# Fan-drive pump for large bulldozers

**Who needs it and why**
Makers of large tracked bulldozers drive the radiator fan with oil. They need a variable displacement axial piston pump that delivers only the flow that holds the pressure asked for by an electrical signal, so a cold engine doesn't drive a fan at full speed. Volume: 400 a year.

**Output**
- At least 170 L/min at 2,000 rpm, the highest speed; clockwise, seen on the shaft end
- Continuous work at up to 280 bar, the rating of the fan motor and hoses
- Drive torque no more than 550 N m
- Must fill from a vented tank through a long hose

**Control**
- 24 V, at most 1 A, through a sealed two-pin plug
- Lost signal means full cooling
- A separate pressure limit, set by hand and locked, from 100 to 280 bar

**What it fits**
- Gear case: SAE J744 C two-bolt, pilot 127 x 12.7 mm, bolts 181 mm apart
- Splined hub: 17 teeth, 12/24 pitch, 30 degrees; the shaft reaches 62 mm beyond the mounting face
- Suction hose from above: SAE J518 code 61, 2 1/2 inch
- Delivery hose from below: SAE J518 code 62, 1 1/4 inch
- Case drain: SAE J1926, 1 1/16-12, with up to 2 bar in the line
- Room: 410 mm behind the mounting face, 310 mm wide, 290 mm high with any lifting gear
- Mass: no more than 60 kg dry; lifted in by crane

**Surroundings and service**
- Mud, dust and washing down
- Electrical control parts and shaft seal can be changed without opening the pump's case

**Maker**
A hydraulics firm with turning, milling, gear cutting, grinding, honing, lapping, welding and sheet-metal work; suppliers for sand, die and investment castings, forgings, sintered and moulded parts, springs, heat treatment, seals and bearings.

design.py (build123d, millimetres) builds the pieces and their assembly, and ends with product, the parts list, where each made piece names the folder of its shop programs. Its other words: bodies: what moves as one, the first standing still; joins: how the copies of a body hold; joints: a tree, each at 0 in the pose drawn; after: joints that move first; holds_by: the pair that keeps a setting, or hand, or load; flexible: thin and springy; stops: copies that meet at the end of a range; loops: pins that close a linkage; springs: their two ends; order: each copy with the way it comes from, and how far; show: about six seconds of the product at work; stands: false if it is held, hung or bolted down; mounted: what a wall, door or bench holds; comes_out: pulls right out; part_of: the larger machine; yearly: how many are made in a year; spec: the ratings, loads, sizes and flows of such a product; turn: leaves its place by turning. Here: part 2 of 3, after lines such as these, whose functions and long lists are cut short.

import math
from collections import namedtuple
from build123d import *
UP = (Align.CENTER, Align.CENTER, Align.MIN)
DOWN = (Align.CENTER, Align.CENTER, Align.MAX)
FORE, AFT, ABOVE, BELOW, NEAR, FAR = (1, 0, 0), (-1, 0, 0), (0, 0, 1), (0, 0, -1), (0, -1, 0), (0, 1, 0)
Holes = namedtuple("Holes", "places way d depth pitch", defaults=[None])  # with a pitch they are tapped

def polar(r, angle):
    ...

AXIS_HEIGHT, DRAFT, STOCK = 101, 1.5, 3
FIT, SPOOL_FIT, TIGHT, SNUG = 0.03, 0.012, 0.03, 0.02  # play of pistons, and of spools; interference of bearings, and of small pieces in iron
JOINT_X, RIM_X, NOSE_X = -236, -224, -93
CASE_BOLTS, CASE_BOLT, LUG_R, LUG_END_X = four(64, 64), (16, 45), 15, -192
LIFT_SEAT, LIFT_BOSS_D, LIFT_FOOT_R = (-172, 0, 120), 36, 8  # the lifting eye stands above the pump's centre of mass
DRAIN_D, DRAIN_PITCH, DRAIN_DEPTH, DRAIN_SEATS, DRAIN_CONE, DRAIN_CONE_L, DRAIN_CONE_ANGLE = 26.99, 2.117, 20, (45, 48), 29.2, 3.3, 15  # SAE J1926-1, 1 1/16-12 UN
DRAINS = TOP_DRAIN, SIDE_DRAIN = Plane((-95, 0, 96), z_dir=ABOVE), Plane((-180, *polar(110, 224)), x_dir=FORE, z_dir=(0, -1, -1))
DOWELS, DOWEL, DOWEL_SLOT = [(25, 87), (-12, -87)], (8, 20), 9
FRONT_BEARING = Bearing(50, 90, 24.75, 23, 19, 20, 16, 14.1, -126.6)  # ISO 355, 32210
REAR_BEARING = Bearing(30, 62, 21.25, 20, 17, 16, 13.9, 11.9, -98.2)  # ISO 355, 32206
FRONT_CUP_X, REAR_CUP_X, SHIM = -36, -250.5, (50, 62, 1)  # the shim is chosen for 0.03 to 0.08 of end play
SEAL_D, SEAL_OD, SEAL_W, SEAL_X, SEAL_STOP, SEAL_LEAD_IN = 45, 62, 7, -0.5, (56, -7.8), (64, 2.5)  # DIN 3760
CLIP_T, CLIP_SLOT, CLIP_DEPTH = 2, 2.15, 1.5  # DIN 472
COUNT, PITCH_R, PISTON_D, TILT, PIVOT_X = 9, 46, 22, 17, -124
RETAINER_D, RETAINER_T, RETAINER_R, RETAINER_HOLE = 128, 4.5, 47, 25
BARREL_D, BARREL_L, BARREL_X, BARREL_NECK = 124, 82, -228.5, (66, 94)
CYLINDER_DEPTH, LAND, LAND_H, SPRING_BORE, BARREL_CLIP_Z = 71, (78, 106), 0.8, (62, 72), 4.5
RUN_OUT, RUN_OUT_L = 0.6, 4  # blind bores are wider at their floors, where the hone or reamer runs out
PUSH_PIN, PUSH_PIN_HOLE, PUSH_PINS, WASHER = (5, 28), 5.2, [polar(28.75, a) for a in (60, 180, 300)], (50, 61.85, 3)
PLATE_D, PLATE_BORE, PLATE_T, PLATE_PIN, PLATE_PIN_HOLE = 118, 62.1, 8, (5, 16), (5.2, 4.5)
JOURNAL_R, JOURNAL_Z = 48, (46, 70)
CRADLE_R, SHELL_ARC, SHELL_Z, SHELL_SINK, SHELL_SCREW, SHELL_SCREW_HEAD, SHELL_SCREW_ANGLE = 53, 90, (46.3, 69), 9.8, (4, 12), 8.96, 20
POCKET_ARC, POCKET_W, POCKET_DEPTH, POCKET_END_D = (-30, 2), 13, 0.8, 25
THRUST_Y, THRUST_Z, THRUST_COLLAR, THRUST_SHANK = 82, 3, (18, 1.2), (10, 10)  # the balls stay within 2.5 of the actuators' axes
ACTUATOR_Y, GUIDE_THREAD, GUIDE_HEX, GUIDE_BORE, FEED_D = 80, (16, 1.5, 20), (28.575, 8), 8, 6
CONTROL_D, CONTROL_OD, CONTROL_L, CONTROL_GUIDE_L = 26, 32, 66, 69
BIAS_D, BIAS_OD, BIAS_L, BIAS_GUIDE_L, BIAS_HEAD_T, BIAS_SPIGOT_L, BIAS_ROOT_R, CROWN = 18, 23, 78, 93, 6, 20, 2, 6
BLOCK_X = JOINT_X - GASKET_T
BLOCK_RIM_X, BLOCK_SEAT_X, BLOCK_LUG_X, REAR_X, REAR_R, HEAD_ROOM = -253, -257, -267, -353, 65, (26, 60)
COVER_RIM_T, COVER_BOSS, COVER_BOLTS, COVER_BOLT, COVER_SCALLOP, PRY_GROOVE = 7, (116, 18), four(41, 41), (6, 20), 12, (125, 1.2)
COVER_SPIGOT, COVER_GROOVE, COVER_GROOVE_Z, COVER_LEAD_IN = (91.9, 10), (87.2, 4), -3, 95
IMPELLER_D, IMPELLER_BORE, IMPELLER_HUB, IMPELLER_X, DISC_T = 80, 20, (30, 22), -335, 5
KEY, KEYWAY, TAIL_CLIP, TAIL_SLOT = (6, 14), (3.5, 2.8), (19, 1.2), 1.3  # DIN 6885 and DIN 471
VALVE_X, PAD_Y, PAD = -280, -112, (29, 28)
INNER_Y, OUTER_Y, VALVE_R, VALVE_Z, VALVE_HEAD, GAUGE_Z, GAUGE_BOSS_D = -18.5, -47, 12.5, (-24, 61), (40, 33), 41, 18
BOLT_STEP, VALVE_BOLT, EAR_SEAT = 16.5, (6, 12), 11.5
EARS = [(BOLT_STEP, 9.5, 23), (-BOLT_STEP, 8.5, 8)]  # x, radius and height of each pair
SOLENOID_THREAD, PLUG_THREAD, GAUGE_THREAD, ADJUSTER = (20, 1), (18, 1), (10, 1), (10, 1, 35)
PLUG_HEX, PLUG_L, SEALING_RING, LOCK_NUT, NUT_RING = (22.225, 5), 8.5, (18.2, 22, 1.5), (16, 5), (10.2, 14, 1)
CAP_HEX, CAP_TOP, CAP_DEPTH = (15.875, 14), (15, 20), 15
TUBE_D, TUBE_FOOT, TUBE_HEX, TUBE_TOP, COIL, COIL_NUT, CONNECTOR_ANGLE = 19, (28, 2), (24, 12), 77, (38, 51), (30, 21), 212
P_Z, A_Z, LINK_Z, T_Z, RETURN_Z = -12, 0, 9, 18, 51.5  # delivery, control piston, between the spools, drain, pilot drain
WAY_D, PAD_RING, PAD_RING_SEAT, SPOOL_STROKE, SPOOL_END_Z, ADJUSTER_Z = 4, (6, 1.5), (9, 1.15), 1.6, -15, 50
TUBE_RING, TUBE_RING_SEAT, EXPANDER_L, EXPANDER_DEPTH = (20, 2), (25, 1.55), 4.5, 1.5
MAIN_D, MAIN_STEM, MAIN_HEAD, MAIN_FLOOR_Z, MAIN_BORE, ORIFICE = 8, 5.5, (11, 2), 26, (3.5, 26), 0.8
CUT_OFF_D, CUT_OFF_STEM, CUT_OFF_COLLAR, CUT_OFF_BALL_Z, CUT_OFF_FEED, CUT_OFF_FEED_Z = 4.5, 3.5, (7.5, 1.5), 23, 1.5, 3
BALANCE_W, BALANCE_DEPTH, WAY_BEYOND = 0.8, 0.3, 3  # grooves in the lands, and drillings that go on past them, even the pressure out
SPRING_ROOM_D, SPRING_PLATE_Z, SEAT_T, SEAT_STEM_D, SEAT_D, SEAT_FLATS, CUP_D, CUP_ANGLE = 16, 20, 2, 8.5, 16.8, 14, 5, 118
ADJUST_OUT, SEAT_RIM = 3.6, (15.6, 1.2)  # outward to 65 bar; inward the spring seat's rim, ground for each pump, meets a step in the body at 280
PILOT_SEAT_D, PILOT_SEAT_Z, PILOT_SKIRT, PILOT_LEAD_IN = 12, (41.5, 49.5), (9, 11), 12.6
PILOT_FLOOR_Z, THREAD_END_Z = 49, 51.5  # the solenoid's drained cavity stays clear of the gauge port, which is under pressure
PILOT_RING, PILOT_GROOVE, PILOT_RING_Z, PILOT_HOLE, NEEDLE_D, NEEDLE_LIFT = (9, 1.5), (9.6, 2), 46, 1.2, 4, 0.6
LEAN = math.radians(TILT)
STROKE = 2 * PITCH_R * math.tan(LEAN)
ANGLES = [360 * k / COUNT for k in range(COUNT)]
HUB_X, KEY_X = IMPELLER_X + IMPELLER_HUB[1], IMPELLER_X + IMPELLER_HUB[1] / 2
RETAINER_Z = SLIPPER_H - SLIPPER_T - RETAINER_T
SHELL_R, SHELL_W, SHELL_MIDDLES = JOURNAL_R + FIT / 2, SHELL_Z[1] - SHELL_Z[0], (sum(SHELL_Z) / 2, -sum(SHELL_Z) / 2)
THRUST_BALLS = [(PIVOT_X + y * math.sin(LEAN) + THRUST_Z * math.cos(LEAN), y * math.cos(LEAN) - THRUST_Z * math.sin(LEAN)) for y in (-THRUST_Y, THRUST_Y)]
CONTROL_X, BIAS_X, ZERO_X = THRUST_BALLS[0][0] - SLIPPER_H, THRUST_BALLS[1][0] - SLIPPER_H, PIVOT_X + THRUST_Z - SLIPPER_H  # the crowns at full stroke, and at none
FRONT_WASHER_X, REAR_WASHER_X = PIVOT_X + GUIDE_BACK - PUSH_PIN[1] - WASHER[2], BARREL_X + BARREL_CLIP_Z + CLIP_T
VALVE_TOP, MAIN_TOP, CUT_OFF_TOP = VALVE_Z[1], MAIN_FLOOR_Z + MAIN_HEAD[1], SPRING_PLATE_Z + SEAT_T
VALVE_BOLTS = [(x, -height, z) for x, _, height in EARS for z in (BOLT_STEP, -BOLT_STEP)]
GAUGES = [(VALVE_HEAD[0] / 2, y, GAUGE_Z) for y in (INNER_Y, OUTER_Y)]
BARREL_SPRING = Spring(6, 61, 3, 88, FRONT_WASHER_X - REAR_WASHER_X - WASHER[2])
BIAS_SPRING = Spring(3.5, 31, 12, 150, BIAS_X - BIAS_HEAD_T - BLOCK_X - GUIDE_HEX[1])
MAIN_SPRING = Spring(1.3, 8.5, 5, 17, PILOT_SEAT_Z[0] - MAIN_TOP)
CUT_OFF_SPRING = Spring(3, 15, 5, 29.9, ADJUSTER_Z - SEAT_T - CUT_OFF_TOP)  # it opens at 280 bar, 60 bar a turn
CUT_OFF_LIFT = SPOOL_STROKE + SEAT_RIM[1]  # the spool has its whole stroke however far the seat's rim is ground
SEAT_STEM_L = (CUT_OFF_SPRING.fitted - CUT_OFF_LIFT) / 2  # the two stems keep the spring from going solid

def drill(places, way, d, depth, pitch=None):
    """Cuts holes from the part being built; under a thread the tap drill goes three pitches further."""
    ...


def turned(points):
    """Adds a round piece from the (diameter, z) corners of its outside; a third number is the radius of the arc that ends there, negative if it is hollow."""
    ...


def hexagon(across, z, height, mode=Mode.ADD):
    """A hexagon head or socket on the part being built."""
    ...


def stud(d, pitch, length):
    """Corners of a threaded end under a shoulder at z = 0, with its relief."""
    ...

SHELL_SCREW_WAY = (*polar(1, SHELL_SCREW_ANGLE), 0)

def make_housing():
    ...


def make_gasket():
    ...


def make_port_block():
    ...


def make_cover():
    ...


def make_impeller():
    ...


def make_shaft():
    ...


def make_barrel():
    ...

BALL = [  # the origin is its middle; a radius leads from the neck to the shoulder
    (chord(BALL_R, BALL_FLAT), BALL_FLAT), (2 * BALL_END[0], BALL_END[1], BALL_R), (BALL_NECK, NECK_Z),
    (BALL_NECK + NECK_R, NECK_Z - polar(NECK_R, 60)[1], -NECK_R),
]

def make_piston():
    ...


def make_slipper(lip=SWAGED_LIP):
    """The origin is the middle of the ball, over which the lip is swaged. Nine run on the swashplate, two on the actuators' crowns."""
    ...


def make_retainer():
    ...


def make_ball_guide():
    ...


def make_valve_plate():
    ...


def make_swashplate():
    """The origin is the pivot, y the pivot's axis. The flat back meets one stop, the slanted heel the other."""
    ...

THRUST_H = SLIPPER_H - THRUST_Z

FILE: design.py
THRUST_PIN = [
    *BALL, (THRUST_COLLAR[0], THRUST_COLLAR[1] - THRUST_H), (THRUST_COLLAR[0], -THRUST_H), (THRUST_SHANK[0] + SNUG, -THRUST_H),
    (THRUST_SHANK[0] + SNUG, 1 - THRUST_H - THRUST_SHANK[1]), (THRUST_SHANK[0] - 1, -THRUST_H - THRUST_SHANK[1]),
]


def make_thrust_pin():
    with BuildPart() as pin:
        turned(THRUST_PIN)
    return pin.part


POCKET_PATH = Edge.make_circle(SHELL_R + POCKET_DEPTH - POCKET_END_D / 2, start_angle=90 - POCKET_ARC[1], end_angle=90 - POCKET_ARC[0])


def make_cradle_shell():
    """The origin is the pivot, y its axis; z points to the shell's middle."""
    with BuildPart() as shell:
        with BuildSketch(Plane.YZ.rotated((0, -SHELL_ARC / 2, 0))):
            with Locations((0, (SHELL_R + CRADLE_R) / 2)):
                Rectangle(SHELL_W, CRADLE_R - SHELL_R)
        revolve(axis=Axis.Y, revolution_arc=SHELL_ARC)
        with BuildSketch(Plane.XZ):
            SlotArc(POCKET_PATH, POCKET_END_D)
        extrude(amount=POCKET_W / 2, both=True, mode=Mode.SUBTRACT)
        with Locations(Rot(0, SHELL_SCREW_ANGLE, 0) * Pos(0, 0, JOURNAL_R - 1)):
            Cylinder(4.5 / 2, CRADLE_R, align=UP, mode=Mode.SUBTRACT)
            Cone(SHELL_SINK / 2 + 1, 0, SHELL_SINK / 2 + 1, align=UP, mode=Mode.SUBTRACT)
    return shell.part


CROWN_EDGE = [(CONTROL_OD - 1, 0), (CONTROL_OD, -0.5)]
CONTROL_PISTON = [*CROWN_EDGE, (CONTROL_OD, 0.5 - CONTROL_L), (CONTROL_OD - 1, -CONTROL_L)]
BIAS_PISTON = [*CROWN_EDGE, (CONTROL_OD, -BIAS_HEAD_T), (BIAS_OD, -BIAS_HEAD_T), (BIAS_OD, 0.5 - BIAS_L), (BIAS_OD - 1, -BIAS_L)]


def make_actuator_piston(outside, bore):
    """A cup that slides over its guide; its crown lies at z = 0."""
    with BuildPart() as cup:
        turned(outside)
        drill([(0, 0, -CROWN)], BELOW, bore, -outside[-1][1])
        drill([(0, 0, -CROWN)], BELOW, bore + RUN_OUT, RUN_OUT_L)
    return cup.part


CONTROL_GUIDE = [(CONTROL_D - 2, CONTROL_GUIDE_L), (CONTROL_D - FIT, CONTROL_GUIDE_L - 1), (CONTROL_D - FIT, GUIDE_HEX[1])]
BIAS_GUIDE = [
    (BIAS_D - 2, BIAS_GUIDE_L), (BIAS_D - FIT, BIAS_GUIDE_L - 1), (BIAS_D - FIT, BIAS_SPIGOT_L + BIAS_ROOT_R),
    (BIAS_D + 2 * BIAS_ROOT_R, BIAS_SPIGOT_L, -BIAS_ROOT_R), (BIAS_OD, BIAS_SPIGOT_L), (BIAS_OD, GUIDE_HEX[1]),
]


def make_actuator_guide(stem):
    with BuildPart() as guide:
        hexagon(GUIDE_HEX[0], 0, GUIDE_HEX[1])
        turned(stem)
        turned(stud(*GUIDE_THREAD))
        Hole(GUIDE_BORE / 2)
    return guide.part


def valve_block(height, ends, reach):
    """A block that stands on the pad and is drafted toward +x or -x, as far as reach."""
    with BuildPart() as block:
        with BuildSketch(Plane.YZ):
            Polygon((STOCK, ends[0]), (STOCK, ends[1]), (-height, ends[1]), (-height, ends[0]), align=None)
        extrude(amount=abs(reach), dir=(reach, 0, 0), taper=DRAFT)
    return block.part


def valve_casting():
    """With stock on the pad, the top, the ears and the gauge ports."""
    top, half = VALVE_TOP + STOCK, VALVE_HEAD[0] / 2
    with BuildPart() as casting:
        with BuildSketch(Plane.XY.offset(VALVE_Z[0])):
            with Locations((0, (INNER_Y + OUTER_Y) / 2)):
                SlotCenterToCenter(INNER_Y - OUTER_Y, 2 * VALVE_R, rotation=90)
        extrude(amount=top - VALVE_Z[0])
        fillet(casting.edges().group_by(Axis.Z)[0], 5)
        for x, radius, height in EARS:
            with BuildPart():
                with BuildSketch(Plane.XZ.offset(-STOCK)) as foot:
                    with Locations((x / 2, 0)):
                        Rectangle(BOLT_STEP, 2 * (BOLT_STEP + radius))
                    with Locations((x, BOLT_STEP), (x, -BOLT_STEP)):
                        Circle(radius)
                    fillet(foot.vertices().filter_by_position(Axis.Y, -BOLT_STEP, BOLT_STEP), 4)
                extrude(amount=-OUTER_Y)
                add(valve_block(height + 2, (-BOLT_STEP - radius + 0.1, BOLT_STEP + radius - 0.1), 2 * x), mode=Mode.INTERSECT)
        for reach in (half + 2, -half):
            with BuildPart() as head:
                add(valve_block(VALVE_HEAD[1], (GAUGE_Z - GAUGE_BOSS_D / 2 - 1, top), reach))
                fillet(head.edges().group_by(Axis.X)[-1 if reach > 0 else 0].sort_by(Axis.Y)[0], 6)
        with Locations(Plane((0, OUTER_Y, GAUGE_Z), z_dir=FORE)):
            Cone(GAUGE_BOSS_D / 2 + 0.6, GAUGE_BOSS_D / 2, half + 2, align=UP)
    return casting.part


def valve_bore(y, d, floor, pitch=None, top=VALVE_TOP):
    return Holes([(0, y, top)], BELOW, d, top - floor, pitch)


SPOOL_BORES = [valve_bore(INNER_Y, MAIN_D, SPOOL_END_Z, top=MAIN_FLOOR_Z), valve_bore(OUTER_Y, CUT_OFF_D, SPOOL_END_Z, top=T_Z)]
PILOT_ROOM, SPRING_ROOM = valve_bore(INNER_Y, PILOT_SEAT_D, MAIN_FLOOR_Z), valve_bore(OUTER_Y, SPRING_ROOM_D, T_Z)
VALVE_PORTS = [valve_bore(y, d, THREAD_END_Z, pitch) for y, (d, pitch) in ((INNER_Y, SOLENOID_THREAD), (OUTER_Y, PLUG_THREAD))]
PORT_FLOORS = [port._replace(d=port.d - port.pitch, depth=VALVE_TOP - z, pitch=None) for port, z in zip(VALVE_PORTS, (PILOT_FLOOR_Z, ADJUSTER_Z - SEAT_T - SEAT_RIM[1]))]
VALVE_WAYS = [
    Holes([(0, 0, z) for z in (P_Z, T_Z, RETURN_Z)], NEAR, WAY_D, -OUTER_Y),
    Holes([(0, 0, A_Z)], NEAR, WAY_D, MAIN_D / 2 + WAY_BEYOND - INNER_Y), Holes([(0, 0, LINK_Z)], NEAR, WAY_D, CUT_OFF_D / 2 + WAY_BEYOND - OUTER_Y),
]
RING_SEATS = Holes([(0, 0, z) for z in (P_Z, A_Z, T_Z)], NEAR, *PAD_RING_SEAT)
TUBE_SEAT = valve_bore(INNER_Y, TUBE_RING_SEAT[0], VALVE_TOP - TUBE_RING_SEAT[1])
GAUGE_PORTS, GAUGE_WAYS = Holes(GAUGES, AFT, GAUGE_THREAD[0], 9.5, GAUGE_THREAD[1]), Holes(GAUGES, AFT, 3, VALVE_HEAD[0] / 2)


def make_valve_body():
    with BuildPart() as body:
        add(valve_casting())
        split(bisect_by=Plane.XZ)
        split(bisect_by=Plane.XY.offset(VALVE_TOP), keep=Keep.BOTTOM)
        with Locations((VALVE_HEAD[0] / 2, 0, GAUGE_Z - GAUGE_BOSS_D / 2 - 2)):
            Box(STOCK, -2 * OUTER_Y, VALVE_TOP, align=(Align.MIN, Align.MAX, Align.MIN), mode=Mode.SUBTRACT)
        for holes in (*SPOOL_BORES, PILOT_ROOM, SPRING_ROOM, *PORT_FLOORS, *VALVE_WAYS, RING_SEATS, TUBE_SEAT, GAUGE_PORTS, GAUGE_WAYS):
            drill(*holes)
        for port in VALVE_PORTS:
            drill(port.places, port.way, port.d, port.depth)
        with Locations((0, INNER_Y, PILOT_FLOOR_Z)):
            Cone(0, PILOT_LEAD_IN / 2, PILOT_LEAD_IN / 2 * math.tan(math.radians(60)), align=DOWN, mode=Mode.SUBTRACT)
        drill(VALVE_BOLTS, FAR, 6.6, -OUTER_Y)
        drill(VALVE_BOLTS, NEAR, EAR_SEAT, VALVE_R - OUTER_Y)
    return body.part


def metering(way):
    """Top and bottom of a land as wide as its drilling: at rest it opens it upward, at full stroke to delivery."""
    return way + (WAY_D - SPOOL_STROKE) / 2, way - (WAY_D + SPOOL_STROKE) / 2


def balancing(d, *middles):
    return [(d - 2 * BALANCE_DEPTH, z + BALANCE_W / 2, z - BALANCE_W / 2) for z in middles]


MAIN_LAND, CUT_OFF_LAND = MAIN_D - SPOOL_FIT, CUT_OFF_D - SPOOL_FIT
MAIN_SPOOL = [(MAIN_HEAD[0], MAIN_TOP), (MAIN_HEAD[0], MAIN_FLOOR_Z), (MAIN_LAND, MAIN_FLOOR_Z), (MAIN_LAND, metering(A_Z)[1])]
MAIN_GROOVES = [  # diameter, top and bottom
    (MAIN_STEM, T_Z + 2, T_Z - 3), (MAIN_STEM, LINK_Z + 1, metering(A_Z)[0]),
    *balancing(MAIN_D, T_Z + 5.6, T_Z + 3.8, LINK_Z + 4.4, LINK_Z + 2.6, A_Z - SPOOL_STROKE / 2),
]
CUT_OFF_SPOOL = [  # the spring plate rocks on its ball end
    (0, CUT_OFF_BALL_Z + CUT_OFF_STEM / 2), (CUT_OFF_STEM, CUT_OFF_BALL_Z, CUT_OFF_STEM / 2), (CUT_OFF_STEM, T_Z + CUT_OFF_COLLAR[1]),
    (CUT_OFF_COLLAR[0], T_Z + CUT_OFF_COLLAR[1]), (CUT_OFF_COLLAR[0], T_Z), (CUT_OFF_LAND, T_Z), (CUT_OFF_LAND, P_Z / 2 + 0.8), (CUT_OFF_D - 0.8, P_Z / 2),
]
CUT_OFF_GROOVES = [(CUT_OFF_STEM, T_Z, metering(LINK_Z)[0]), (CUT_OFF_STEM, metering(LINK_Z)[1], A_Z), *balancing(CUT_OFF_D, LINK_Z - SPOOL_STROKE / 2, A_Z - 2.6)]


def grooved(outside, grooves):
    with BuildPart() as blank:
        turned(outside)
        for d, top, bottom in grooves:
            with Locations((0, 0, top)):
                Cylinder(d, top - bottom, align=DOWN, mode=Mode.SUBTRACT)
                Cylinder(d / 2, top - bottom, align=DOWN)
    return blank.part


def make_main_spool():
    with BuildPart() as main:
        add(grooved(MAIN_SPOOL, MAIN_GROOVES))
        drill([(0, 0, MAIN_TOP)], BELOW, *MAIN_BORE)
        Hole(ORIFICE / 2)
    return main.part


def make_cut_off_spool():
    with BuildPart() as cut_off:
        add(grooved(CUT_OFF_SPOOL, CUT_OFF_GROOVES))
        drill([(0, 0, CUT_OFF_FEED_Z + 1)], BELOW, CUT_OFF_FEED, T_Z)
        drill([(-CUT_OFF_D, 0, CUT_OFF_FEED_Z)], FORE, CUT_OFF_FEED, 2 * CUT_OFF_D)
    return cut_off.part


CUP_TIP_Z = CUT_OFF_BALL_Z + CUT_OFF_STEM / 2 / math.sin(math.radians(CUP_ANGLE / 2))
SPRING_PLATE = [(SEAT_STEM_D, CUT_OFF_TOP + SEAT_STEM_L), (SEAT_STEM_D, CUT_OFF_TOP), (CUT_OFF_SPRING.outer, CUT_OFF_TOP), (CUT_OFF_SPRING.outer, SPRING_PLATE_Z)]
SPRING_SEAT = [
    (SEAT_D, 0), (SEAT_D, -SEAT_T - SEAT_RIM[1]), (SEAT_RIM[0], -SEAT_T - SEAT_RIM[1]), (SEAT_RIM[0], -SEAT_T),
    (SEAT_STEM_D, -SEAT_T), (SEAT_STEM_D, -SEAT_T - SEAT_STEM_L),
]


def make_spring_plate():
    with BuildPart() as plate:
        turned([*SPRING_PLATE, (CUP_D, SPRING_PLATE_Z), (CUP_D, CUP_TIP_Z - CUP_D / 2 / math.tan(math.radians(CUP_ANGLE / 2))), (0, CUP_TIP_Z)])
    return plate.part


def make_spring_seat():
    """The pilot's oil drains past its two flats."""
    with BuildPart() as seat:
        turned(SPRING_SEAT)
        Box(2 * SEAT_D, SEAT_FLATS, 2 * SEAT_STEM_L, align=DOWN, mode=Mode.INTERSECT)
    return seat.part


PILOT_SEAT = [  # its skirt stops the main spool
    (PILOT_SEAT_D - FIT, PILOT_SEAT_Z[1]), (PILOT_SEAT_D - FIT, PILOT_SEAT_Z[0]), (PILOT_SKIRT[1], PILOT_SEAT_Z[0] - 1), (PILOT_SKIRT[1], MAIN_TOP + SPOOL_STROKE),
]
PILOT_RING_SEAT = (PILOT_GROOVE[0], PILOT_RING_Z + PILOT_GROOVE[1] / 2, PILOT_RING_Z - PILOT_GROOVE[1] / 2)


def make_pilot_seat():
    """The main spring holds it against the solenoid's nose, and lifts it out once that is unscrewed."""
    with BuildPart() as seat:
        add(grooved(PILOT_SEAT, [PILOT_RING_SEAT]))
        drill([(0, 0, PILOT_SEAT_Z[0])], BELOW, PILOT_SKIRT[0], PILOT_SEAT_Z[0])
        drill([(0, 0, PILOT_SEAT_Z[1])], BELOW, PILOT_HOLE, PILOT_SEAT_Z[1])
    return seat.part


def make_spring_plug():
    with BuildPart() as plug:
        hexagon(PLUG_HEX[0], 0, PLUG_HEX[1])
        turned(stud(*PLUG_THREAD, PLUG_L))
        Hole(ADJUSTER[0] / 2)
    return plug.part


CAP = [(CAP_TOP[0] - 2, CAP_TOP[1]), (CAP_TOP[0], CAP_TOP[1] - 1), (CAP_TOP[0], CAP_HEX[1])]


def make_cap_nut():
    with BuildPart() as cap:
        hexagon(CAP_HEX[0], 0, CAP_HEX[1])
        turned(CAP)
        drill([(0, 0, 0)], ABOVE, ADJUSTER[0], CAP_DEPTH, ADJUSTER[1])
    return cap.part


def make_spring(spring):
    return make_ring(spring.outer - 2 * spring.wire, spring.outer, spring.fitted)


# Bought parts


def make_ring(inside, outside, height):
    with BuildPart() as ring:
        Cylinder(outside / 2, height, align=UP)
        Hole(inside / 2)
    return ring.part


def make_o_ring(bore, cord):
    with BuildPart() as ring:
        Torus((bore + cord) / 2, cord / 2)
    return ring.part


def make_pin(d, length):
    with BuildPart() as pin:
        Cylinder(d / 2, length, align=UP)
        chamfer(pin.edges().filter_by(GeomType.CIRCLE), d / 10)
    return pin.part


def make_socket_screw(d, length, head, height, key):
    with BuildPart() as screw:
        Cylinder(d / 2, length, align=DOWN)
        Cylinder(head / 2, height, align=UP)
        chamfer(screw.edges().group_by(Axis.Z)[0] + screw.edges().group_by(Axis.Z)[-1], 0.6)
        hexagon(key, height - 0.7 * key, key, Mode.SUBTRACT)
    return screw.part


def make_shell_screw():
    d, length = SHELL_SCREW
    with BuildPart() as screw:
        turned([(SHELL_SCREW_HEAD, 0), (d, (d - SHELL_SCREW_HEAD) / 2), (d, -length)])
        hexagon(2.5, -1.5, 2, Mode.SUBTRACT)
    return screw.part


def make_adjuster():
    with BuildPart() as screw:
        add(make_pin(ADJUSTER[0], ADJUSTER[2]))
        hexagon(5, ADJUSTER[2] - 5, 5, Mode.SUBTRACT)
    return screw.part


def make_lock_nut():
    with BuildPart() as nut:
        hexagon(LOCK_NUT[0], 0, LOCK_NUT[1])
        Hole(ADJUSTER[0] / 2)
    return nut.part


def make_drain_plug():
    neck = DRAIN_CONE_L
    with BuildPart() as plug:
        turned([(31, 4), (32, 3.5), (32, 0), (23.9, 0), (23.9, -neck), (DRAIN_D, -neck), (DRAIN_D, -14), (DRAIN_D - 2, -15)])
        hexagon(14.3, -6, 10, Mode.SUBTRACT)
    return plug.part


def make_eye_bolt():
    with BuildPart() as bolt:
        turned([(7, 10), (30, 4.5), (30, 0), (12, 0), (12, -20.5)])
        with Locations(Location((0, 0, 26), (90, 0, 0))):
            Torus(21, 6)
    return bolt.part


def make_key():
    with BuildPart() as key:
        with BuildSketch():
            SlotOverall(KEY[1], KEY[0])
        extrude(amount=KEY[0])
    return key.part


def make_circlip(inside, outside, thick, eyes, gap):
    """As it sits in its groove; its two eyes lie on the diameter `eyes`."""
    width = (outside - inside) / 2
    with BuildPart() as clip:
        with BuildSketch():
            Circle(outside / 2)
            Circle(inside / 2, mode=Mode.SUBTRACT)
            with Locations(*[polar(eyes / 2, side * math.degrees((gap + 1.2 * width) / eyes) - 90) for side in (1, -1)]):
                Circle(0.7 * width)
                Circle(0.25 * width, mode=Mode.SUBTRACT)
            Rectangle(gap, outside, align=(Align.CENTER, Align.MAX), mode=Mode.SUBTRACT)
        extrude(amount=thick)
    return clip.part


def make_bore_circlip(bore):
    return make_circlip(bore - 6, bore + 2 * CLIP_DEPTH, CLIP_T, bore - 6.5, 8)


def make_shaft_seal():
    d, od, w = SEAL_D, SEAL_OD, SEAL_W
    with BuildPart() as seal:
        turned([(od - 1, 0), (od, 1), (od, w), (od - 4, w), (od - 4, 2.2), (d + 5, 2.2), (d + 5, w - 0.5), (d + 3.5, w - 0.5), (d, w - 2.2), (d + 3, 2.2)])
        drill([(0, 0, 0)], ABOVE, d + 3, 2.2)
    return seal.part


def make_cup(b):
    race = lambda z: (z - b.apex) * math.tan(math.radians(b.angle)) + 0.04
    with BuildPart() as cup:
        Cylinder(b.od / 2, b.cup, align=UP)
        fillet(cup.edges().group_by(Axis.Z)[0], 1)
        Cone(race(0), race(b.cup), b.cup, align=UP, mode=Mode.SUBTRACT)
    return cup.part


def make_cone(b):
    """The inner ring with its rollers, without their cage"""
    taper = math.radians(b.angle - b.lean)
    low, high = b.width - 0.87 * b.cone, b.width - 0.19 * b.cone
    race = lambda z: 2 * (z - b.apex) * math.tan(math.radians(b.lean) - taper) + 0.3
    middle, long = ((low + high) / 2 - b.apex) / math.cos(math.radians(b.lean)), 0.68 * b.cone
    with BuildPart() as cone:
        turned([(race(high) + 6, b.width), (race(high) + 6, high), (race(high), high), (race(low), low), (race(low) + 2, low), (race(low) + 2, b.width - b.cone)])
        Hole(b.bore / 2)
        chamfer(cone.edges().group_by(Axis.Z)[-1].sort_by(SortBy.RADIUS)[0], 1)
        with Locations(*[Rot(0, 0, 360 * k / b.count) * Pos(0, 0, b.apex) * Rot(0, b.lean, 0) * Pos(0, 0, middle) for k in range(b.count)]):
            Cone((middle - long / 2) * math.tan(taper), (middle + long / 2) * math.tan(taper), long)
    return cone.part


NOSE_Z, NEEDLE_TOP = PILOT_SEAT_Z[1] - VALVE_TOP, 20  # from the solenoid's seat


def make_solenoid_tube():
    """Its nose backs the pilot seat."""
    with BuildPart() as tube:
        turned([(TUBE_D, TUBE_TOP), (TUBE_D, TUBE_FOOT[1]), TUBE_FOOT, (TUBE_FOOT[0], 0), (SOLENOID_THREAD[0], 0), (SOLENOID_THREAD[0], -8), (14, -8), (14, NOSE_Z)])
        hexagon(TUBE_HEX[0], 0, TUBE_HEX[1])
        drill([(0, 0, NOSE_Z)], ABOVE, 9, 4)
        drill([(0, -8, RETURN_Z - VALVE_TOP)], FAR, 2.5, 16)
        drill([(0, 0, NEEDLE_TOP + NEEDLE_LIFT)], BELOW, NEEDLE_D + 0.05, 40)
    return tube.part


def make_solenoid_needle():
    with BuildPart() as needle:
        turned([(NEEDLE_D, NEEDLE_TOP), (NEEDLE_D, NOSE_Z + NEEDLE_D - PILOT_HOLE), (0.5, NOSE_Z + 0.5 - PILOT_HOLE)])
    return needle.part


def make_solenoid_coil():
    """With a sealed two-pin connector that opens upward."""
    out, mouth = 28, 40
    with BuildPart() as coil:
        Cylinder(COIL[0] / 2, COIL[1], align=UP)
        fillet(coil.edges().group_by(Axis.Z)[-1], 3)
        with BuildPart() as connector:
            with BuildSketch(Plane.XY.offset(4)):
                with Locations((out, 0)):
                    RectangleRounded(16, 18, 3)
            extrude(amount=mouth - 6)
            chamfer(connector.edges().group_by(Axis.Z)[0].sort_by(Axis.X)[-1], 2.5)
            with BuildSketch(Plane.XY.offset(mouth)):
                with Locations((out, 0)):
                    RectangleRounded(19.5, 21, 4)
            extrude(amount=-2)
            with Locations((COIL[0] / 2, 0, 4)):
                Box(8, 14, 16, align=UP)
            for z, reach in ((14, 1.5), (22, 3), (31, 2)):  # catches for the plug's latch
                with Locations((out + 8, 0, z)):
                    Box(2 * reach, 9, 6, align=UP)
            with BuildSketch(Plane.XY.offset(mouth)):
                with Locations((out, 0)):
                    RectangleRounded(13, 14.5, 2)
            extrude(amount=-20, mode=Mode.SUBTRACT)
            with Locations((out, 2.8, mouth - 20), (out, -2.8, mouth - 20)):
                Cylinder(0.8, 12, align=UP)
        Hole((TUBE_D + 0.2) / 2)
    return coil.part


def make_coil_nut():
    with BuildPart() as nut:
        Cylinder(COIL_NUT[0] / 2, COIL_NUT[1], align=UP)
        chamfer(nut.edges().group_by(Axis.Z)[-1], 1)
        drill([(*polar(COIL_NUT[0] / 2 + 1, 36 * k), 6) for k in range(10)], ABOVE, 5, COIL_NUT[1])
        drill([(0, 0, 0)], ABOVE, TUBE_D, 16)
    return nut.part


def point(x, y=0, z=0):
    """From pump coordinates to the product's."""
    return [x, y, z + AXIS_HEIGHT]


def axial(x, y=0, z=0, way=1):
    """The place of a piece whose own z runs along the shaft."""
    return Plane(point(x, y, z), x_dir=(0, 1, 0), z_dir=(way, 0, 0)).location


def tilted(x, y=0, z=0):
    """The same, leaning with the swashplate."""
    return Pos(*point(x, y, z)) * Rot(0, 0, -TILT) * Plane.YZ.location


def on_valve(y, z, x=0):
    return point(VALVE_X + x, PAD_Y + y, z)


PUMP = Pos(*point(0))
BALLS = [(PIVOT_X + y * math.tan(LEAN), y, z) for y, z in (polar(PITCH_R, a) for a in ANGLES)]
PLUG_Z = VALVE_TOP + SEALING_RING[2]
LOCK_NUT_Z = PLUG_Z + PLUG_HEX[1] + NUT_RING[2]
COIL_Z = VALVE_TOP + TUBE_HEX[1]
OUTWARD = Rot(90, 0, 0)

if __name__ == "__main__":
    piston, slipper, shell, thrust_pin, washer = make_piston(), make_slipper(), make_cradle_shell(), make_thrust_pin(), make_ring(*WASHER)
    case_screw, cover_screw = make_socket_screw(*CASE_BOLT, 24, 16, 14), make_socket_screw(*COVER_BOLT, 10, 6, 5)
    gauge_plug = make_socket_screw(GAUGE_THREAD[0], 8, 14, 3, 5)
    assembly = Compound(children=[
        PUMP * make_housing(),  # Housing-1
        Pos(*point(JOINT_X)) * make_gasket(),  # Gasket-1
        PUMP * make_port_block(),  # Port block-1
        *[axial(BLOCK_X - 10, *p) * make_pin(*DOWEL) for p in DOWELS],  # Dowel
        *[axial(BLOCK_SEAT_X, *p, way=-1) * case_screw for p in CASE_BOLTS],  # Case screw
        axial(REAR_X, way=-1) * make_cover(),  # Cover-1
        axial(REAR_X - COVER_GROOVE_Z + COVER_GROOVE[1] / 2) * make_o_ring(87, 3),  # Cover O-ring-1
        *[axial(REAR_X - COVER_RIM_T, *p, way=-1) * cover_screw for p in COVER_BOLTS],  # Cover screw
        axial(0) * make_shaft(),  # Shaft-1
        axial(FRONT_CUP_X, way=-1) * make_cup(FRONT_BEARING),  # Front cup-1
        axial(FRONT_CUP_X, way=-1) * make_cone(FRONT_BEARING),  # Front cone-1
        axial(REAR_CUP_X) * make_cup(REAR_BEARING),  # Rear cup-1
        axial(REAR_CUP_X) * make_cone(REAR_BEARING),  # Rear cone-1
        axial(REAR_CUP_X - SHIM[2]) * make_ring(SHIM[0], SHIM[1] - 0.2, SHIM[2]),  # Shim-1
        axial(SEAL_X, way=-1) * make_shaft_seal(),  # Shaft seal-1
        axial(SEAL_X) * make_bore_circlip(SEAL_OD),  # Seal circlip-1
        axial(IMPELLER_X) * make_impeller(),  # Impeller-1
        axial(KEY_X, IMPELLER_BORE / 2 - KEYWAY[0]) * Rot(0, 90, 0) * make_key(),  # Key-1
        axial(IMPELLER_X - TAIL_CLIP[1]) * make_circlip(TAIL_CLIP[0], TAIL_CLIP[0] + 5, TAIL_CLIP[1], TAIL_CLIP[0] + 5, 3.6),  # Impeller circlip-1
        axial(BLOCK_X) * make_valve_plate(),  # Valve plate-1
        axial(BLOCK_X - 12, PITCH_R) * make_pin(*PLATE_PIN),  # Plate pin-1
        axial(BARREL_X) * make_barrel(),  # Barrel-1
        *[axial(x) * washer for x in (FRONT_WASHER_X, REAR_WASHER_X)],  # Spring washer
        axial(REAR_WASHER_X + WASHER[2]) * make_spring(BARREL_SPRING),  # Barrel spring-1
        axial(BARREL_X + BARREL_CLIP_Z) * make_bore_circlip(SPRING_BORE[0]),  # Barrel circlip-1
        *[axial(FRONT_WASHER_X + WASHER[2], *p) * make_pin(*PUSH_PIN) for p in PUSH_PINS],  # Push pin
        axial(PIVOT_X) * make_ball_guide(),  # Ball guide-1
        tilted(PIVOT_X) * make_retainer(),  # Retainer-1
        *[axial(*ball) * piston for ball in BALLS],  # Piston
        *[tilted(*ball) * slipper for ball in BALLS],  # Slipper
        tilted(PIVOT_X) * make_swashplate(),  # Swashplate-1
        *[tilted(PIVOT_X) * Pos(y, 0, THRUST_Z) * Rot(180, 0, 0) * thrust_pin for y in (-THRUST_Y, THRUST_Y)],  # Thrust pin
        axial(*THRUST_BALLS[0], way=-1) * slipper,  # Slipper-10
        axial(*THRUST_BALLS[1], way=-1) * slipper,  # Slipper-11
        *[axial(PIVOT_X, 0, z) * shell for z in SHELL_MIDDLES],  # Cradle shell
        *[axial(PIVOT_X, 0, z) * Rot(0, SHELL_SCREW_ANGLE + 180, 0) * Pos(0, 0, (SHELL_SCREW_HEAD - SHELL_SINK) / 2 - JOURNAL_R) * make_shell_screw() for z in SHELL_MIDDLES],  # Shell screw
        axial(BLOCK_X, -ACTUATOR_Y) * make_actuator_guide(CONTROL_GUIDE),  # Control guide-1
        axial(CONTROL_X, -ACTUATOR_Y) * make_actuator_piston(CONTROL_PISTON, CONTROL_D),  # Control piston-1
        axial(BLOCK_X, ACTUATOR_Y) * make_actuator_guide(BIAS_GUIDE),  # Bias guide-1
        axial(BIAS_X, ACTUATOR_Y) * make_actuator_piston(BIAS_PISTON, BIAS_D),  # Bias piston-1
        axial(BLOCK_X + GUIDE_HEX[1], ACTUATOR_Y) * make_spring(BIAS_SPRING),  # Bias spring-1
        PUMP * SIDE_DRAIN.location * make_drain_plug(),  # Drain plug-1
        PUMP * SIDE_DRAIN.offset(-DRAIN_CONE_L / 2).location * make_o_ring(23.5, 3),  # Drain O-ring-1
        Pos(*point(*LIFT_SEAT)) * make_eye_bolt(),  # Eye bolt-1
        Pos(*on_valve(0, 0)) * make_valve_body(),  # Valve body-1
        *[Pos(*on_valve(y, z, x)) * OUTWARD * make_socket_screw(VALVE_BOLT[0], VALVE_BOLT[1] - y, 10, 6, 5) for x, y, z in VALVE_BOLTS[:2]],  # Long valve screw
        *[Pos(*on_valve(y, z, x)) * OUTWARD * make_socket_screw(VALVE_BOLT[0], VALVE_BOLT[1] - y, 10, 6, 5) for x, y, z in VALVE_BOLTS[2:]],  # Short valve screw
        *[Pos(*on_valve(-PAD_RING_SEAT[1] / 2, z)) * OUTWARD * make_o_ring(*PAD_RING) for z in (P_Z, A_Z, T_Z)],  # Valve O-ring
        *[Pos(*on_valve(-EXPANDER_DEPTH, z)) * OUTWARD * make_pin(WAY_D + SNUG, EXPANDER_L) for z in (LINK_Z, RETURN_Z)],  # Expander plug
        *[Pos(*on_valve(y, z, x)) * Rot(0, 90, 0) * gauge_plug for x, y, z in GAUGES],  # Gauge plug
        Pos(*on_valve(INNER_Y, 0)) * make_main_spool(),  # Main spool-1
        Pos(*on_valve(INNER_Y, MAIN_TOP)) * make_spring(MAIN_SPRING),  # Main spring-1
        Pos(*on_valve(INNER_Y, 0)) * make_pilot_seat(),  # Pilot seat-1
        Pos(*on_valve(INNER_Y, PILOT_RING_Z)) * make_o_ring(*PILOT_RING),  # Pilot O-ring-1
        Pos(*on_valve(INNER_Y, VALVE_TOP)) * make_solenoid_tube(),  # Solenoid tube-1
        Pos(*on_valve(INNER_Y, VALVE_TOP - TUBE_RING_SEAT[1] / 2)) * make_o_ring(*TUBE_RING),  # Solenoid O-ring-1
        Pos(*on_valve(INNER_Y, VALVE_TOP)) * make_solenoid_needle(),  # Solenoid needle-1
        Pos(*on_valve(INNER_Y, COIL_Z)) * Rot(0, 0, CONNECTOR_ANGLE) * make_solenoid_coil(),  # Solenoid coil-1
        Pos(*on_valve(INNER_Y, COIL_Z + COIL[1])) * make_coil_nut(),  # Coil nut-1
        Pos(*on_valve(OUTER_Y, 0)) * make_cut_off_spool(),  # Cut-off spool-1
        Pos(*on_valve(OUTER_Y, 0)) * make_spring_plate(),  # Spring plate-1
        Pos(*on_valve(OUTER_Y, CUT_OFF_TOP)) * make_spring(CUT_OFF_SPRING),  # Cut-off spring-1
        Pos(*on_valve(OUTER_Y, ADJUSTER_Z)) * make_spring_seat(),  # Spring seat-1
        Pos(*on_valve(OUTER_Y, VALVE_TOP)) * make_ring(*SEALING_RING),  # Sealing ring-1
        Pos(*on_valve(OUTER_Y, PLUG_Z)) * make_spring_plug(),  # Spring plug-1
        Pos(*on_valve(OUTER_Y, ADJUSTER_Z)) * make_adjuster(),  # Adjuster-1
        *[Pos(*on_valve(OUTER_Y, LOCK_NUT_Z + z)) * make_ring(*NUT_RING) for z in (-NUT_RING[2], LOCK_NUT[1])],  # Nut ring
        Pos(*on_valve(OUTER_Y, LOCK_NUT_Z)) * make_lock_nut(),  # Lock nut-1
        Pos(*on_valve(OUTER_Y, LOCK_NUT_Z + LOCK_NUT[1] + NUT_RING[2])) * make_cap_nut(),  # Cap nut-1
    ])

YELLOW = "#c9a52b paint"


def made(name, material, finish, **more):
    return {name: {"folder": name.lower().replace(" ", "_").replace("-", "_"), "material": material, "finish": finish, **more}}


def thread(male, d, pitch, start, end):
    return {"male": male, "d": d, "pitch": pitch, "from": start, "to": end}


def male(d, pitch, start, end):
    return [thread(True, d, pitch, [0, 0, start], [0, 0, end])]


def copies(name, count):
    return [f"{name}-{k + 1}" for k in range(count)]


def put(names, way=None, travel=None):
    return {"put": [names] if isinstance(names, str) else names, **({"from": way, "travel": travel} if way else {})}


NORMAL = [math.cos(LEAN), -math.sin(LEAN), 0]
NITRIDED, CASED, SPRING = "nitriding steel 31CrMoV9", "case-hardening steel 16MnCr5", "spring steel"
HARD, MILD, BRONZE = "bearing steel 100Cr6", "free-cutting steel 11SMnPb30", "bronze CuSn12"
SOLENOID = "inverse proportional solenoid 24 V 18 W, 35 N, with pole tube, needle, coil, nut and sealed 2-pin connector"
NINE = range(1, COUNT + 1)


def bearing(name, code, b, grams):
    unit = {"bought": f"taper roller bearing {code}, {b.bore} x {b.od} x {b.width}", "material": HARD, "finish": "ground steel"}
    return {f"{name} cup": {**unit, "grams": grams[0]}, f"{name} cone": {**unit, "grams": grams[1]}}


def outward(angle):
    """In the swashplate's plane, away from its middle."""
    y, z = polar(1, angle)
    return [y * math.sin(LEAN), y * math.cos(LEAN), z]


def threaded_in(k):
    """A piston leaves the retainer: its slipper lifts out of the hole, then it is drawn through, centred."""
    lift = Vector(NORMAL) * 17
    hole = Vector(PIVOT_X, 0, 0) + Vector(outward(ANGLES[k - 1])) * RETAINER_R + Vector(NORMAL) * (RETAINER_Z + RETAINER_T / 2)
    shift = hole - Vector(BALLS[k - 1])
    return {"put": [f"@piston {k}"], "path": [[lift.X - 2, shift.Y, shift.Z], [90, 0, 0]]}


product = {
    "name": "Variable displacement axial piston pump",
    "yearly": 400,
    "part_of": "bulldozer",
    "stands": False,
    "mounted": ["Housing-1"],
    "pieces": {
        **made("Housing", "cast iron GJL-300", YELLOW),
        **made("Port block", "ductile iron", YELLOW),
        **made("Gasket", "aramid paper", "dark grey paper"),
        **made("Cover", "cast iron GJL-300", YELLOW),
        **made("Impeller", "aluminium 6061-T6", "aluminium"),
        **made("Shaft", "alloy steel 42CrMo4", "blackened steel"),
        **made("Barrel", "ductile iron GJS-600", "ground steel"),
        **made("Piston", NITRIDED, "ground steel"),
        **made("Slipper", "brass CW617N", "brass", set=True),
        **made("Retainer", "alloy steel 42CrMo4", "ground steel"),
        **made("Ball guide", BRONZE, "bronze"),
        **made("Valve plate", "bronze CuAl10", "bronze"),
        **made("Swashplate", "ductile iron GJS-600", "ground steel"),
        **made("Thrust pin", NITRIDED, "ground steel"),
        **made("Cradle shell", BRONZE, "bronze"),
        **made("Control piston", HARD, "ground steel"),
        **made("Bias piston", HARD, "ground steel"),
        **made("Control guide", NITRIDED, "ground steel", threads=male(*GUIDE_THREAD[:2], -3, -GUIDE_THREAD[2])),
        **made("Bias guide", NITRIDED, "ground steel", threads=male(*GUIDE_THREAD[:2], -3, -GUIDE_THREAD[2])),
        **made("Valve body", "cast iron GJL-300", YELLOW),
        **made("Main spool", CASED, "ground steel"),
        **made("Cut-off spool", CASED, "ground steel"),
        **made("Pilot seat", "alloy steel 42CrMo4", "ground steel"),
        **made("Spring plate", CASED, "steel"),
        **made("Spring seat", MILD, "steel"),
        **made("Spring plug", MILD, YELLOW, threads=male(*PLUG_THREAD, -2, -PLUG_L) + [thread(False, *ADJUSTER[:2], [0, 0, -PLUG_L], [0, 0, PLUG_HEX[1]])]),
        **made("Cap nut", MILD, YELLOW, threads=[thread(False, *ADJUSTER[:2], [0, 0, 0], [0, 0, CAP_DEPTH])]),
        **made("Barrel spring", SPRING, "steel"),
        **made("Bias spring", SPRING, "steel"),
        **made("Main spring", SPRING, "steel"),
        **made("Cut-off spring", SPRING, "steel"),
        **bearing("Front", 32210, FRONT_BEARING, (201, 409)),
        **bearing("Rear", 32206, REAR_BEARING, (92, 188)),
        "Shim": {"bought": "shim ring 50 x 62 x 1, steel, DIN 988", "material": "steel", "finish": "steel"},
        "Shaft seal": {"bought": "rotary shaft seal 45 x 62 x 7 with a short lip, 5 bar, FKM", "material": "rubber FKM", "finish": "black rubber", "grams": 25},

        "Seal circlip": {"bought": "bore circlip DIN 472 62 x 2, groove 65 x 2.15", "flexible": True, "material": SPRING, "finish": "blackened steel"},
        "Barrel circlip": {"bought": "bore circlip DIN 472 62 x 2, groove 65 x 2.15", "flexible": True, "material": SPRING, "finish": "blackened steel"},
        "Impeller circlip": {"bought": "shaft circlip DIN 471 20 x 1.2, groove 19 x 1.3", "flexible": True, "material": SPRING, "finish": "blackened steel"},
        "Spring washer": {"bought": "support ring 50 x 62 x 3, hardened steel, DIN 988", "material": "steel", "finish": "steel"},
        "Key": {"bought": "parallel key DIN6885 A 6 x 6 x 14, steel C45", "material": "steel C45", "finish": "steel"},
        "Dowel": {"bought": "ISO2338 8x20"},
        "Plate pin": {"bought": "ISO2338 5x16"},
        "Push pin": {"bought": "hardened dowel pin 5 m6 x 28, steel, ISO 8734", "material": "hardened steel, 60 HRC", "finish": "ground steel"},
        "Case screw": {"bought": "ISO4762 M16x45", "finish": YELLOW},
        "Cover screw": {"bought": "ISO4762 M6x20", "finish": YELLOW},
        "Long valve screw": {"bought": "ISO4762 M6x35", "finish": YELLOW},
        "Short valve screw": {"bought": "ISO4762 M6x20", "finish": YELLOW},
        "Shell screw": {"bought": "ISO10642 M4x12"},
        "Cover O-ring": {"bought": "ORING 87x3", "material": "rubber FKM"},
        "Drain O-ring": {"bought": "ORING 23.5x3", "material": "rubber FKM"},
        "Valve O-ring": {"bought": "ORING 6x1.5", "material": "rubber FKM"},
        "Pilot O-ring": {"bought": "ORING 9x1.5", "material": "rubber FKM"},
        "Solenoid O-ring": {"bought": "ORING 20x2", "material": "rubber FKM"},
        "Expander plug": {"bought": "expander sealing plug 4 x 4.5, pull type, 450 bar", "material": "steel", "finish": "steel"},
        "Nut ring": {"bought": "flat sealing ring DIN 7603 10 x 14 x 1, copper, for M10", "material": "copper", "finish": YELLOW},
        "Sealing ring": {"bought": "flat sealing ring DIN 7603 18 x 22 x 1.5, copper, for M18", "material": "copper", "finish": YELLOW},
        "Drain plug": {"bought": "hollow hex plug SAE J514, 1 1/16-12 UN", "material": "steel", "finish": YELLOW, "threads": male(DRAIN_D, DRAIN_PITCH, -DRAIN_CONE_L, -15)},
        "Gauge plug": {"bought": "hexagon socket plug M10x1 with captive FKM seal, 400 bar", "material": "steel", "finish": YELLOW, "threads": male(*GAUGE_THREAD, 0, -8)},
        "Adjuster": {"bought": "socket set screw DIN 913, M10x1, 35 long", "material": "steel", "finish": "blackened steel", "threads": male(*ADJUSTER[:2], 0, ADJUSTER[2])},
        "Lock nut": {"bought": "ISO4035 M10x1", "finish": YELLOW},
        "Eye bolt": {"bought": "eye bolt DIN580 M12, 340 kg, steel C15E", "material": "forged steel C15E", "finish": YELLOW, "threads": male(12, 1.75, 0, -20.5)},
        "Solenoid tube": {"bought": SOLENOID, "material": "steel", "finish": YELLOW, "grams": 170, "threads": male(*SOLENOID_THREAD, -TUBE_RING_SEAT[1], -8) + male(TUBE_D, 1, TUBE_TOP - 14, TUBE_TOP)},
        "Solenoid needle": {"bought": SOLENOID, "material": "hardened steel", "finish": "ground steel", "grams": 3},
        "Solenoid coil": {"bought": SOLENOID, "material": "copper, steel and PA6", "finish": YELLOW, "grams": 240},
        "Coil nut": {"bought": SOLENOID, "material": "PA6-GF30", "finish": YELLOW, "grams": 13, "threads": [thread(False, TUBE_D, 1, [0, 0, 0], [0, 0, 16])]},
    },
    "bodies": {
        "case": ["Housing-1"],
        "rotor": ["Shaft-1", "Front cone-1", "Rear cone-1", "Barrel-1", "Barrel spring-1", "Barrel circlip-1", *copies("Spring washer", 2), *copies("Push pin", 3), "Ball guide-1", "Impeller-1", "Key-1", "Impeller circlip-1"],
        "swashplate": ["Swashplate-1", *copies("Thrust pin", 2)],
        "retainer": ["Retainer-1"],
        **{f"piston {k}": [f"Piston-{k}"] for k in NINE},
        **{f"slipper {k}": [f"Slipper-{k}"] for k in NINE},
        "control piston": ["Control piston-1"],
        "bias piston": ["Bias piston-1", "Bias spring-1"],
        "control slipper": ["Slipper-10"],
        "bias slipper": ["Slipper-11"],
        "main spool": ["Main spool-1"],
        "cut-off spool": ["Cut-off spool-1"],
        "spring plate": ["Spring plate-1"],
        "needle": ["Solenoid needle-1"],
        "adjuster": ["Adjuster-1", "Spring seat-1"],
        "lock nut": ["Lock nut-1", "Nut ring-2", "Cap nut-1"],
    },
    "joins": [  # seal, dowels and plate pin are sold over size, and drawn at their nominal size
        ["Front cup-1", "Housing-1", "press"], ["Shaft seal-1", "Housing-1", "press"],
        ["Front cone-1", "Shaft-1", "press"], ["Rear cone-1", "Shaft-1", "press"], ["Plate pin-1", "Port block-1", "press"],
        *[[pin, "Port block-1", "press"] for pin in copies("Dowel", 2)],
        *[[pin, "Swashplate-1", "press"] for pin in copies("Thrust pin", 2)],
        *[[plug, "Valve body-1", "press"] for plug in copies("Expander plug", 2)],  # they go in loose and are expanded
    ],
    "joints": [
        {"name": "shaft", "type": "hinge", "on": "case", "moves": "rotor", "at": point(0), "axis": AFT, "after": {"destroke": 0}},
        {"name": "destroke", "type": "hinge", "on": "case", "moves": "swashplate", "at": point(PIVOT_X), "axis": ABOVE, "range": [0, TILT]},
        {"name": "retainer", "type": "hinge", "on": "swashplate", "moves": "retainer", "at": point(PIVOT_X), "axis": NORMAL},
        *[{"name": f"piston {k}", "type": "slide", "on": "rotor", "moves": f"piston {k}", "at": point(*BALLS[k - 1]), "axis": FORE, "range": [PIVOT_X - BALLS[k - 1][0] + side * STROKE / 2 for side in (-1, 1)]} for k in NINE],
        {"name": "slipper 1", "type": "slide", "on": "retainer", "moves": "slipper 1", "at": point(*BALLS[0]), "axis": outward(0), "range": [-2.5, 0.5]},
        *[{"name": f"slipper {k}", "type": "turn-slide", "on": "retainer", "moves": f"slipper {k}", "at": point(PIVOT_X), "axis": outward(ANGLES[k - 1]), "about": NORMAL, "range": {"slide": [-2.5, 2.5], "turn": [-3.5, 3.5]}} for k in NINE[1:]],
        {"name": "control piston", "type": "slide", "on": "case", "moves": "control piston", "at": point(CONTROL_X, -ACTUATOR_Y), "axis": FORE, "range": [0, ZERO_X - CONTROL_X]},
        {"name": "bias piston", "type": "slide", "on": "case", "moves": "bias piston", "at": point(BIAS_X, ACTUATOR_Y), "axis": FORE, "range": [ZERO_X - BIAS_X, 0]},
        {"name": "control slipper", "type": "slide", "on": "control piston", "moves": "control slipper", "at": point(*THRUST_BALLS[0]), "axis": FAR, "range": [-2.8, 0]},
        {"name": "bias slipper", "type": "slide", "on": "bias piston", "moves": "bias slipper", "at": point(*THRUST_BALLS[1]), "axis": FAR, "range": [0, 4.5]},
        {"name": "main spool", "type": "slide", "on": "case", "moves": "main spool", "at": on_valve(INNER_Y, 0), "axis": ABOVE, "range": [0, SPOOL_STROKE]},
        {"name": "cut-off spool", "type": "slide", "on": "case", "moves": "cut-off spool", "at": on_valve(OUTER_Y, 0), "axis": ABOVE, "range": [0, CUT_OFF_LIFT]},
        {"name": "spring plate", "type": "hinge", "on": "cut-off spool", "moves": "spring plate", "at": on_valve(OUTER_Y, CUT_OFF_BALL_Z), "axis": ABOVE},  # it rocks a little too
        {"name": "cut-off setting", "type": "screw", "on": "case", "moves": "adjuster", "at": on_valve(OUTER_Y, ADJUSTER_Z), "axis": ABOVE, "pitch": ADJUSTER[1], "range": [0, 360 * ADJUST_OUT],
         "after": {"lock nut": 720}, "holds_by": ["Lock nut-1", "Nut ring-1"]},
        {"name": "lock nut", "type": "screw", "on": "adjuster", "moves": "lock nut", "at": on_valve(OUTER_Y, LOCK_NUT_Z), "axis": ABOVE, "pitch": ADJUSTER[1], "range": [0, 360 * (ADJUSTER_Z + ADJUSTER[2] - LOCK_NUT_Z)], "comes_out": True},
        {"name": "needle", "type": "slide", "on": "case", "moves": "needle", "at": on_valve(INNER_Y, VALVE_TOP), "axis": ABOVE, "range": [0, NEEDLE_LIFT], "holds_by": "load"},
    ],
    "loops": [
        *[{"between": [f"piston {k}", f"slipper {k}"], "type": "ball", "at": point(*BALLS[k - 1]), "axis": FORE} for k in NINE],
        *[{"between": ["swashplate", f"{side} slipper"], "type": "ball", "at": point(*ball), "axis": ABOVE} for side, ball in zip(("control", "bias"), THRUST_BALLS)],
    ],
    "stops": [
        {"joint": "destroke", "at": 0, "between": ["Swashplate-1", "Housing-1"]},
        {"joint": "destroke", "at": TILT, "between": ["Swashplate-1", "Housing-1"]},
        {"joint": "main spool", "at": 0, "between": ["Main spool-1", "Valve body-1"]},
        {"joint": "main spool", "at": SPOOL_STROKE, "between": ["Main spool-1", "Pilot seat-1"]},
        {"joint": "cut-off spool", "at": 0, "between": ["Cut-off spool-1", "Valve body-1"]},
        {"joint": "cut-off spool", "at": CUT_OFF_LIFT, "between": ["Spring plate-1", "Spring seat-1"]},
        {"joint": "cut-off setting", "at": 0, "between": ["Spring seat-1", "Valve body-1"]},
        {"joint": "needle", "at": 0, "between": ["Solenoid needle-1", "Pilot seat-1"]},
        {"joint": "needle", "at": NEEDLE_LIFT, "between": ["Solenoid needle-1", "Solenoid tube-1"]},
    ],
    "springs": [
        {"copy": "Barrel spring-1", "from": ["rotor", point(REAR_WASHER_X + WASHER[2])], "to": ["rotor", point(FRONT_WASHER_X)]},
        {"copy": "Bias spring-1", "from": ["case", point(BLOCK_X + GUIDE_HEX[1], ACTUATOR_Y)], "to": ["bias piston", point(BIAS_X - BIAS_HEAD_T, ACTUATOR_Y)]},
        {"copy": "Main spring-1", "from": ["main spool", on_valve(INNER_Y, MAIN_TOP)], "to": ["case", on_valve(INNER_Y, PILOT_SEAT_Z[0])]},
        {"copy": "Cut-off spring-1", "from": ["spring plate", on_valve(OUTER_Y, CUT_OFF_TOP)], "to": ["adjuster", on_valve(OUTER_Y, ADJUSTER_Z - SEAT_T)]},
    ],
    "order": [  # the guides and the case, cover, valve and shell screws go in with thread lock
        put("Housing-1"),
        put("Front cup-1", AFT, 230),
        put(copies("Cradle shell", 2), AFT, 180),
        put(copies("Shell screw", 2), [-v for v in SHELL_SCREW_WAY], 190),
        {"group": "shaft", "steps": [put("Shaft-1"), put("Front cone-1", FORE, 120)]},
        put("@shaft", AFT, 310),
        *[{"group": f"thrust pin {k}", "steps": [put(f"Thrust pin-{k}"), put(f"Slipper-{COUNT + k}", AFT, 20)]} for k in (1, 2)],
        {"group": "swashplate", "steps": [put("Swashplate-1"), *[put(f"@thrust pin {k}", [-v for v in NORMAL], 20) for k in (1, 2)]]},
        {"put": ["@swashplate"], "path": [[-20, 0, 0], [0, 2, 0], [-260, 0, 0]]},
        *[{"group": f"piston {k}", "steps": [put(f"Piston-{k}"), put(f"Slipper-{k}", NORMAL, 20)]} for k in NINE],
        {"group": "pistons", "steps": [put("Retainer-1"), *[threaded_in(k) for k in NINE]]},
        {"group": "rotating group", "steps": [
            put("Barrel-1"), put("Spring washer-1", AFT, 60), put("Barrel spring-1", AFT, 60), put("Spring washer-2", AFT, 20), put("Barrel circlip-1", AFT, 20),
            put(copies("Push pin", 3), FORE, 60), put("Ball guide-1", FORE, 20), put("@pistons", FORE, 90)]},
        put("@rotating group", AFT, 260),
        put("Rear cone-1", AFT, 120),
        {"group": "port block", "steps": [
            put("Port block-1"), put([*copies("Dowel", 2), "Plate pin-1"], FORE, 20), put("Shim-1", FORE, 30), put("Rear cup-1", FORE, 30),
            put(["Control guide-1", "Bias guide-1"], FORE, 30), put("Valve plate-1", FORE, 120), put("Bias spring-1", FORE, 120),
            put(["Control piston-1", "Bias piston-1"], FORE, 90), put("Gasket-1", FORE, 160)]},
        put("@port block", AFT, 260),
        put(copies("Case screw", 4), AFT, 110),
        {"put": ["Key-1"], "path": [[0, 6, 0], [-60, 0, 0]]},
        put("Impeller-1", AFT, 60),
        put("Impeller circlip-1", AFT, 30),
        {"group": "cover", "steps": [put("Cover-1"), put("Cover O-ring-1", FORE, 20)]},
        put("@cover", AFT, 30),
        put(copies("Cover screw", 4), AFT, 30),
        put("Shaft seal-1", FORE, 80),
        put("Seal circlip-1", FORE, 80),
        {"group": "pilot seat", "steps": [put("Pilot seat-1"), put("Pilot O-ring-1", BELOW, 20)]},
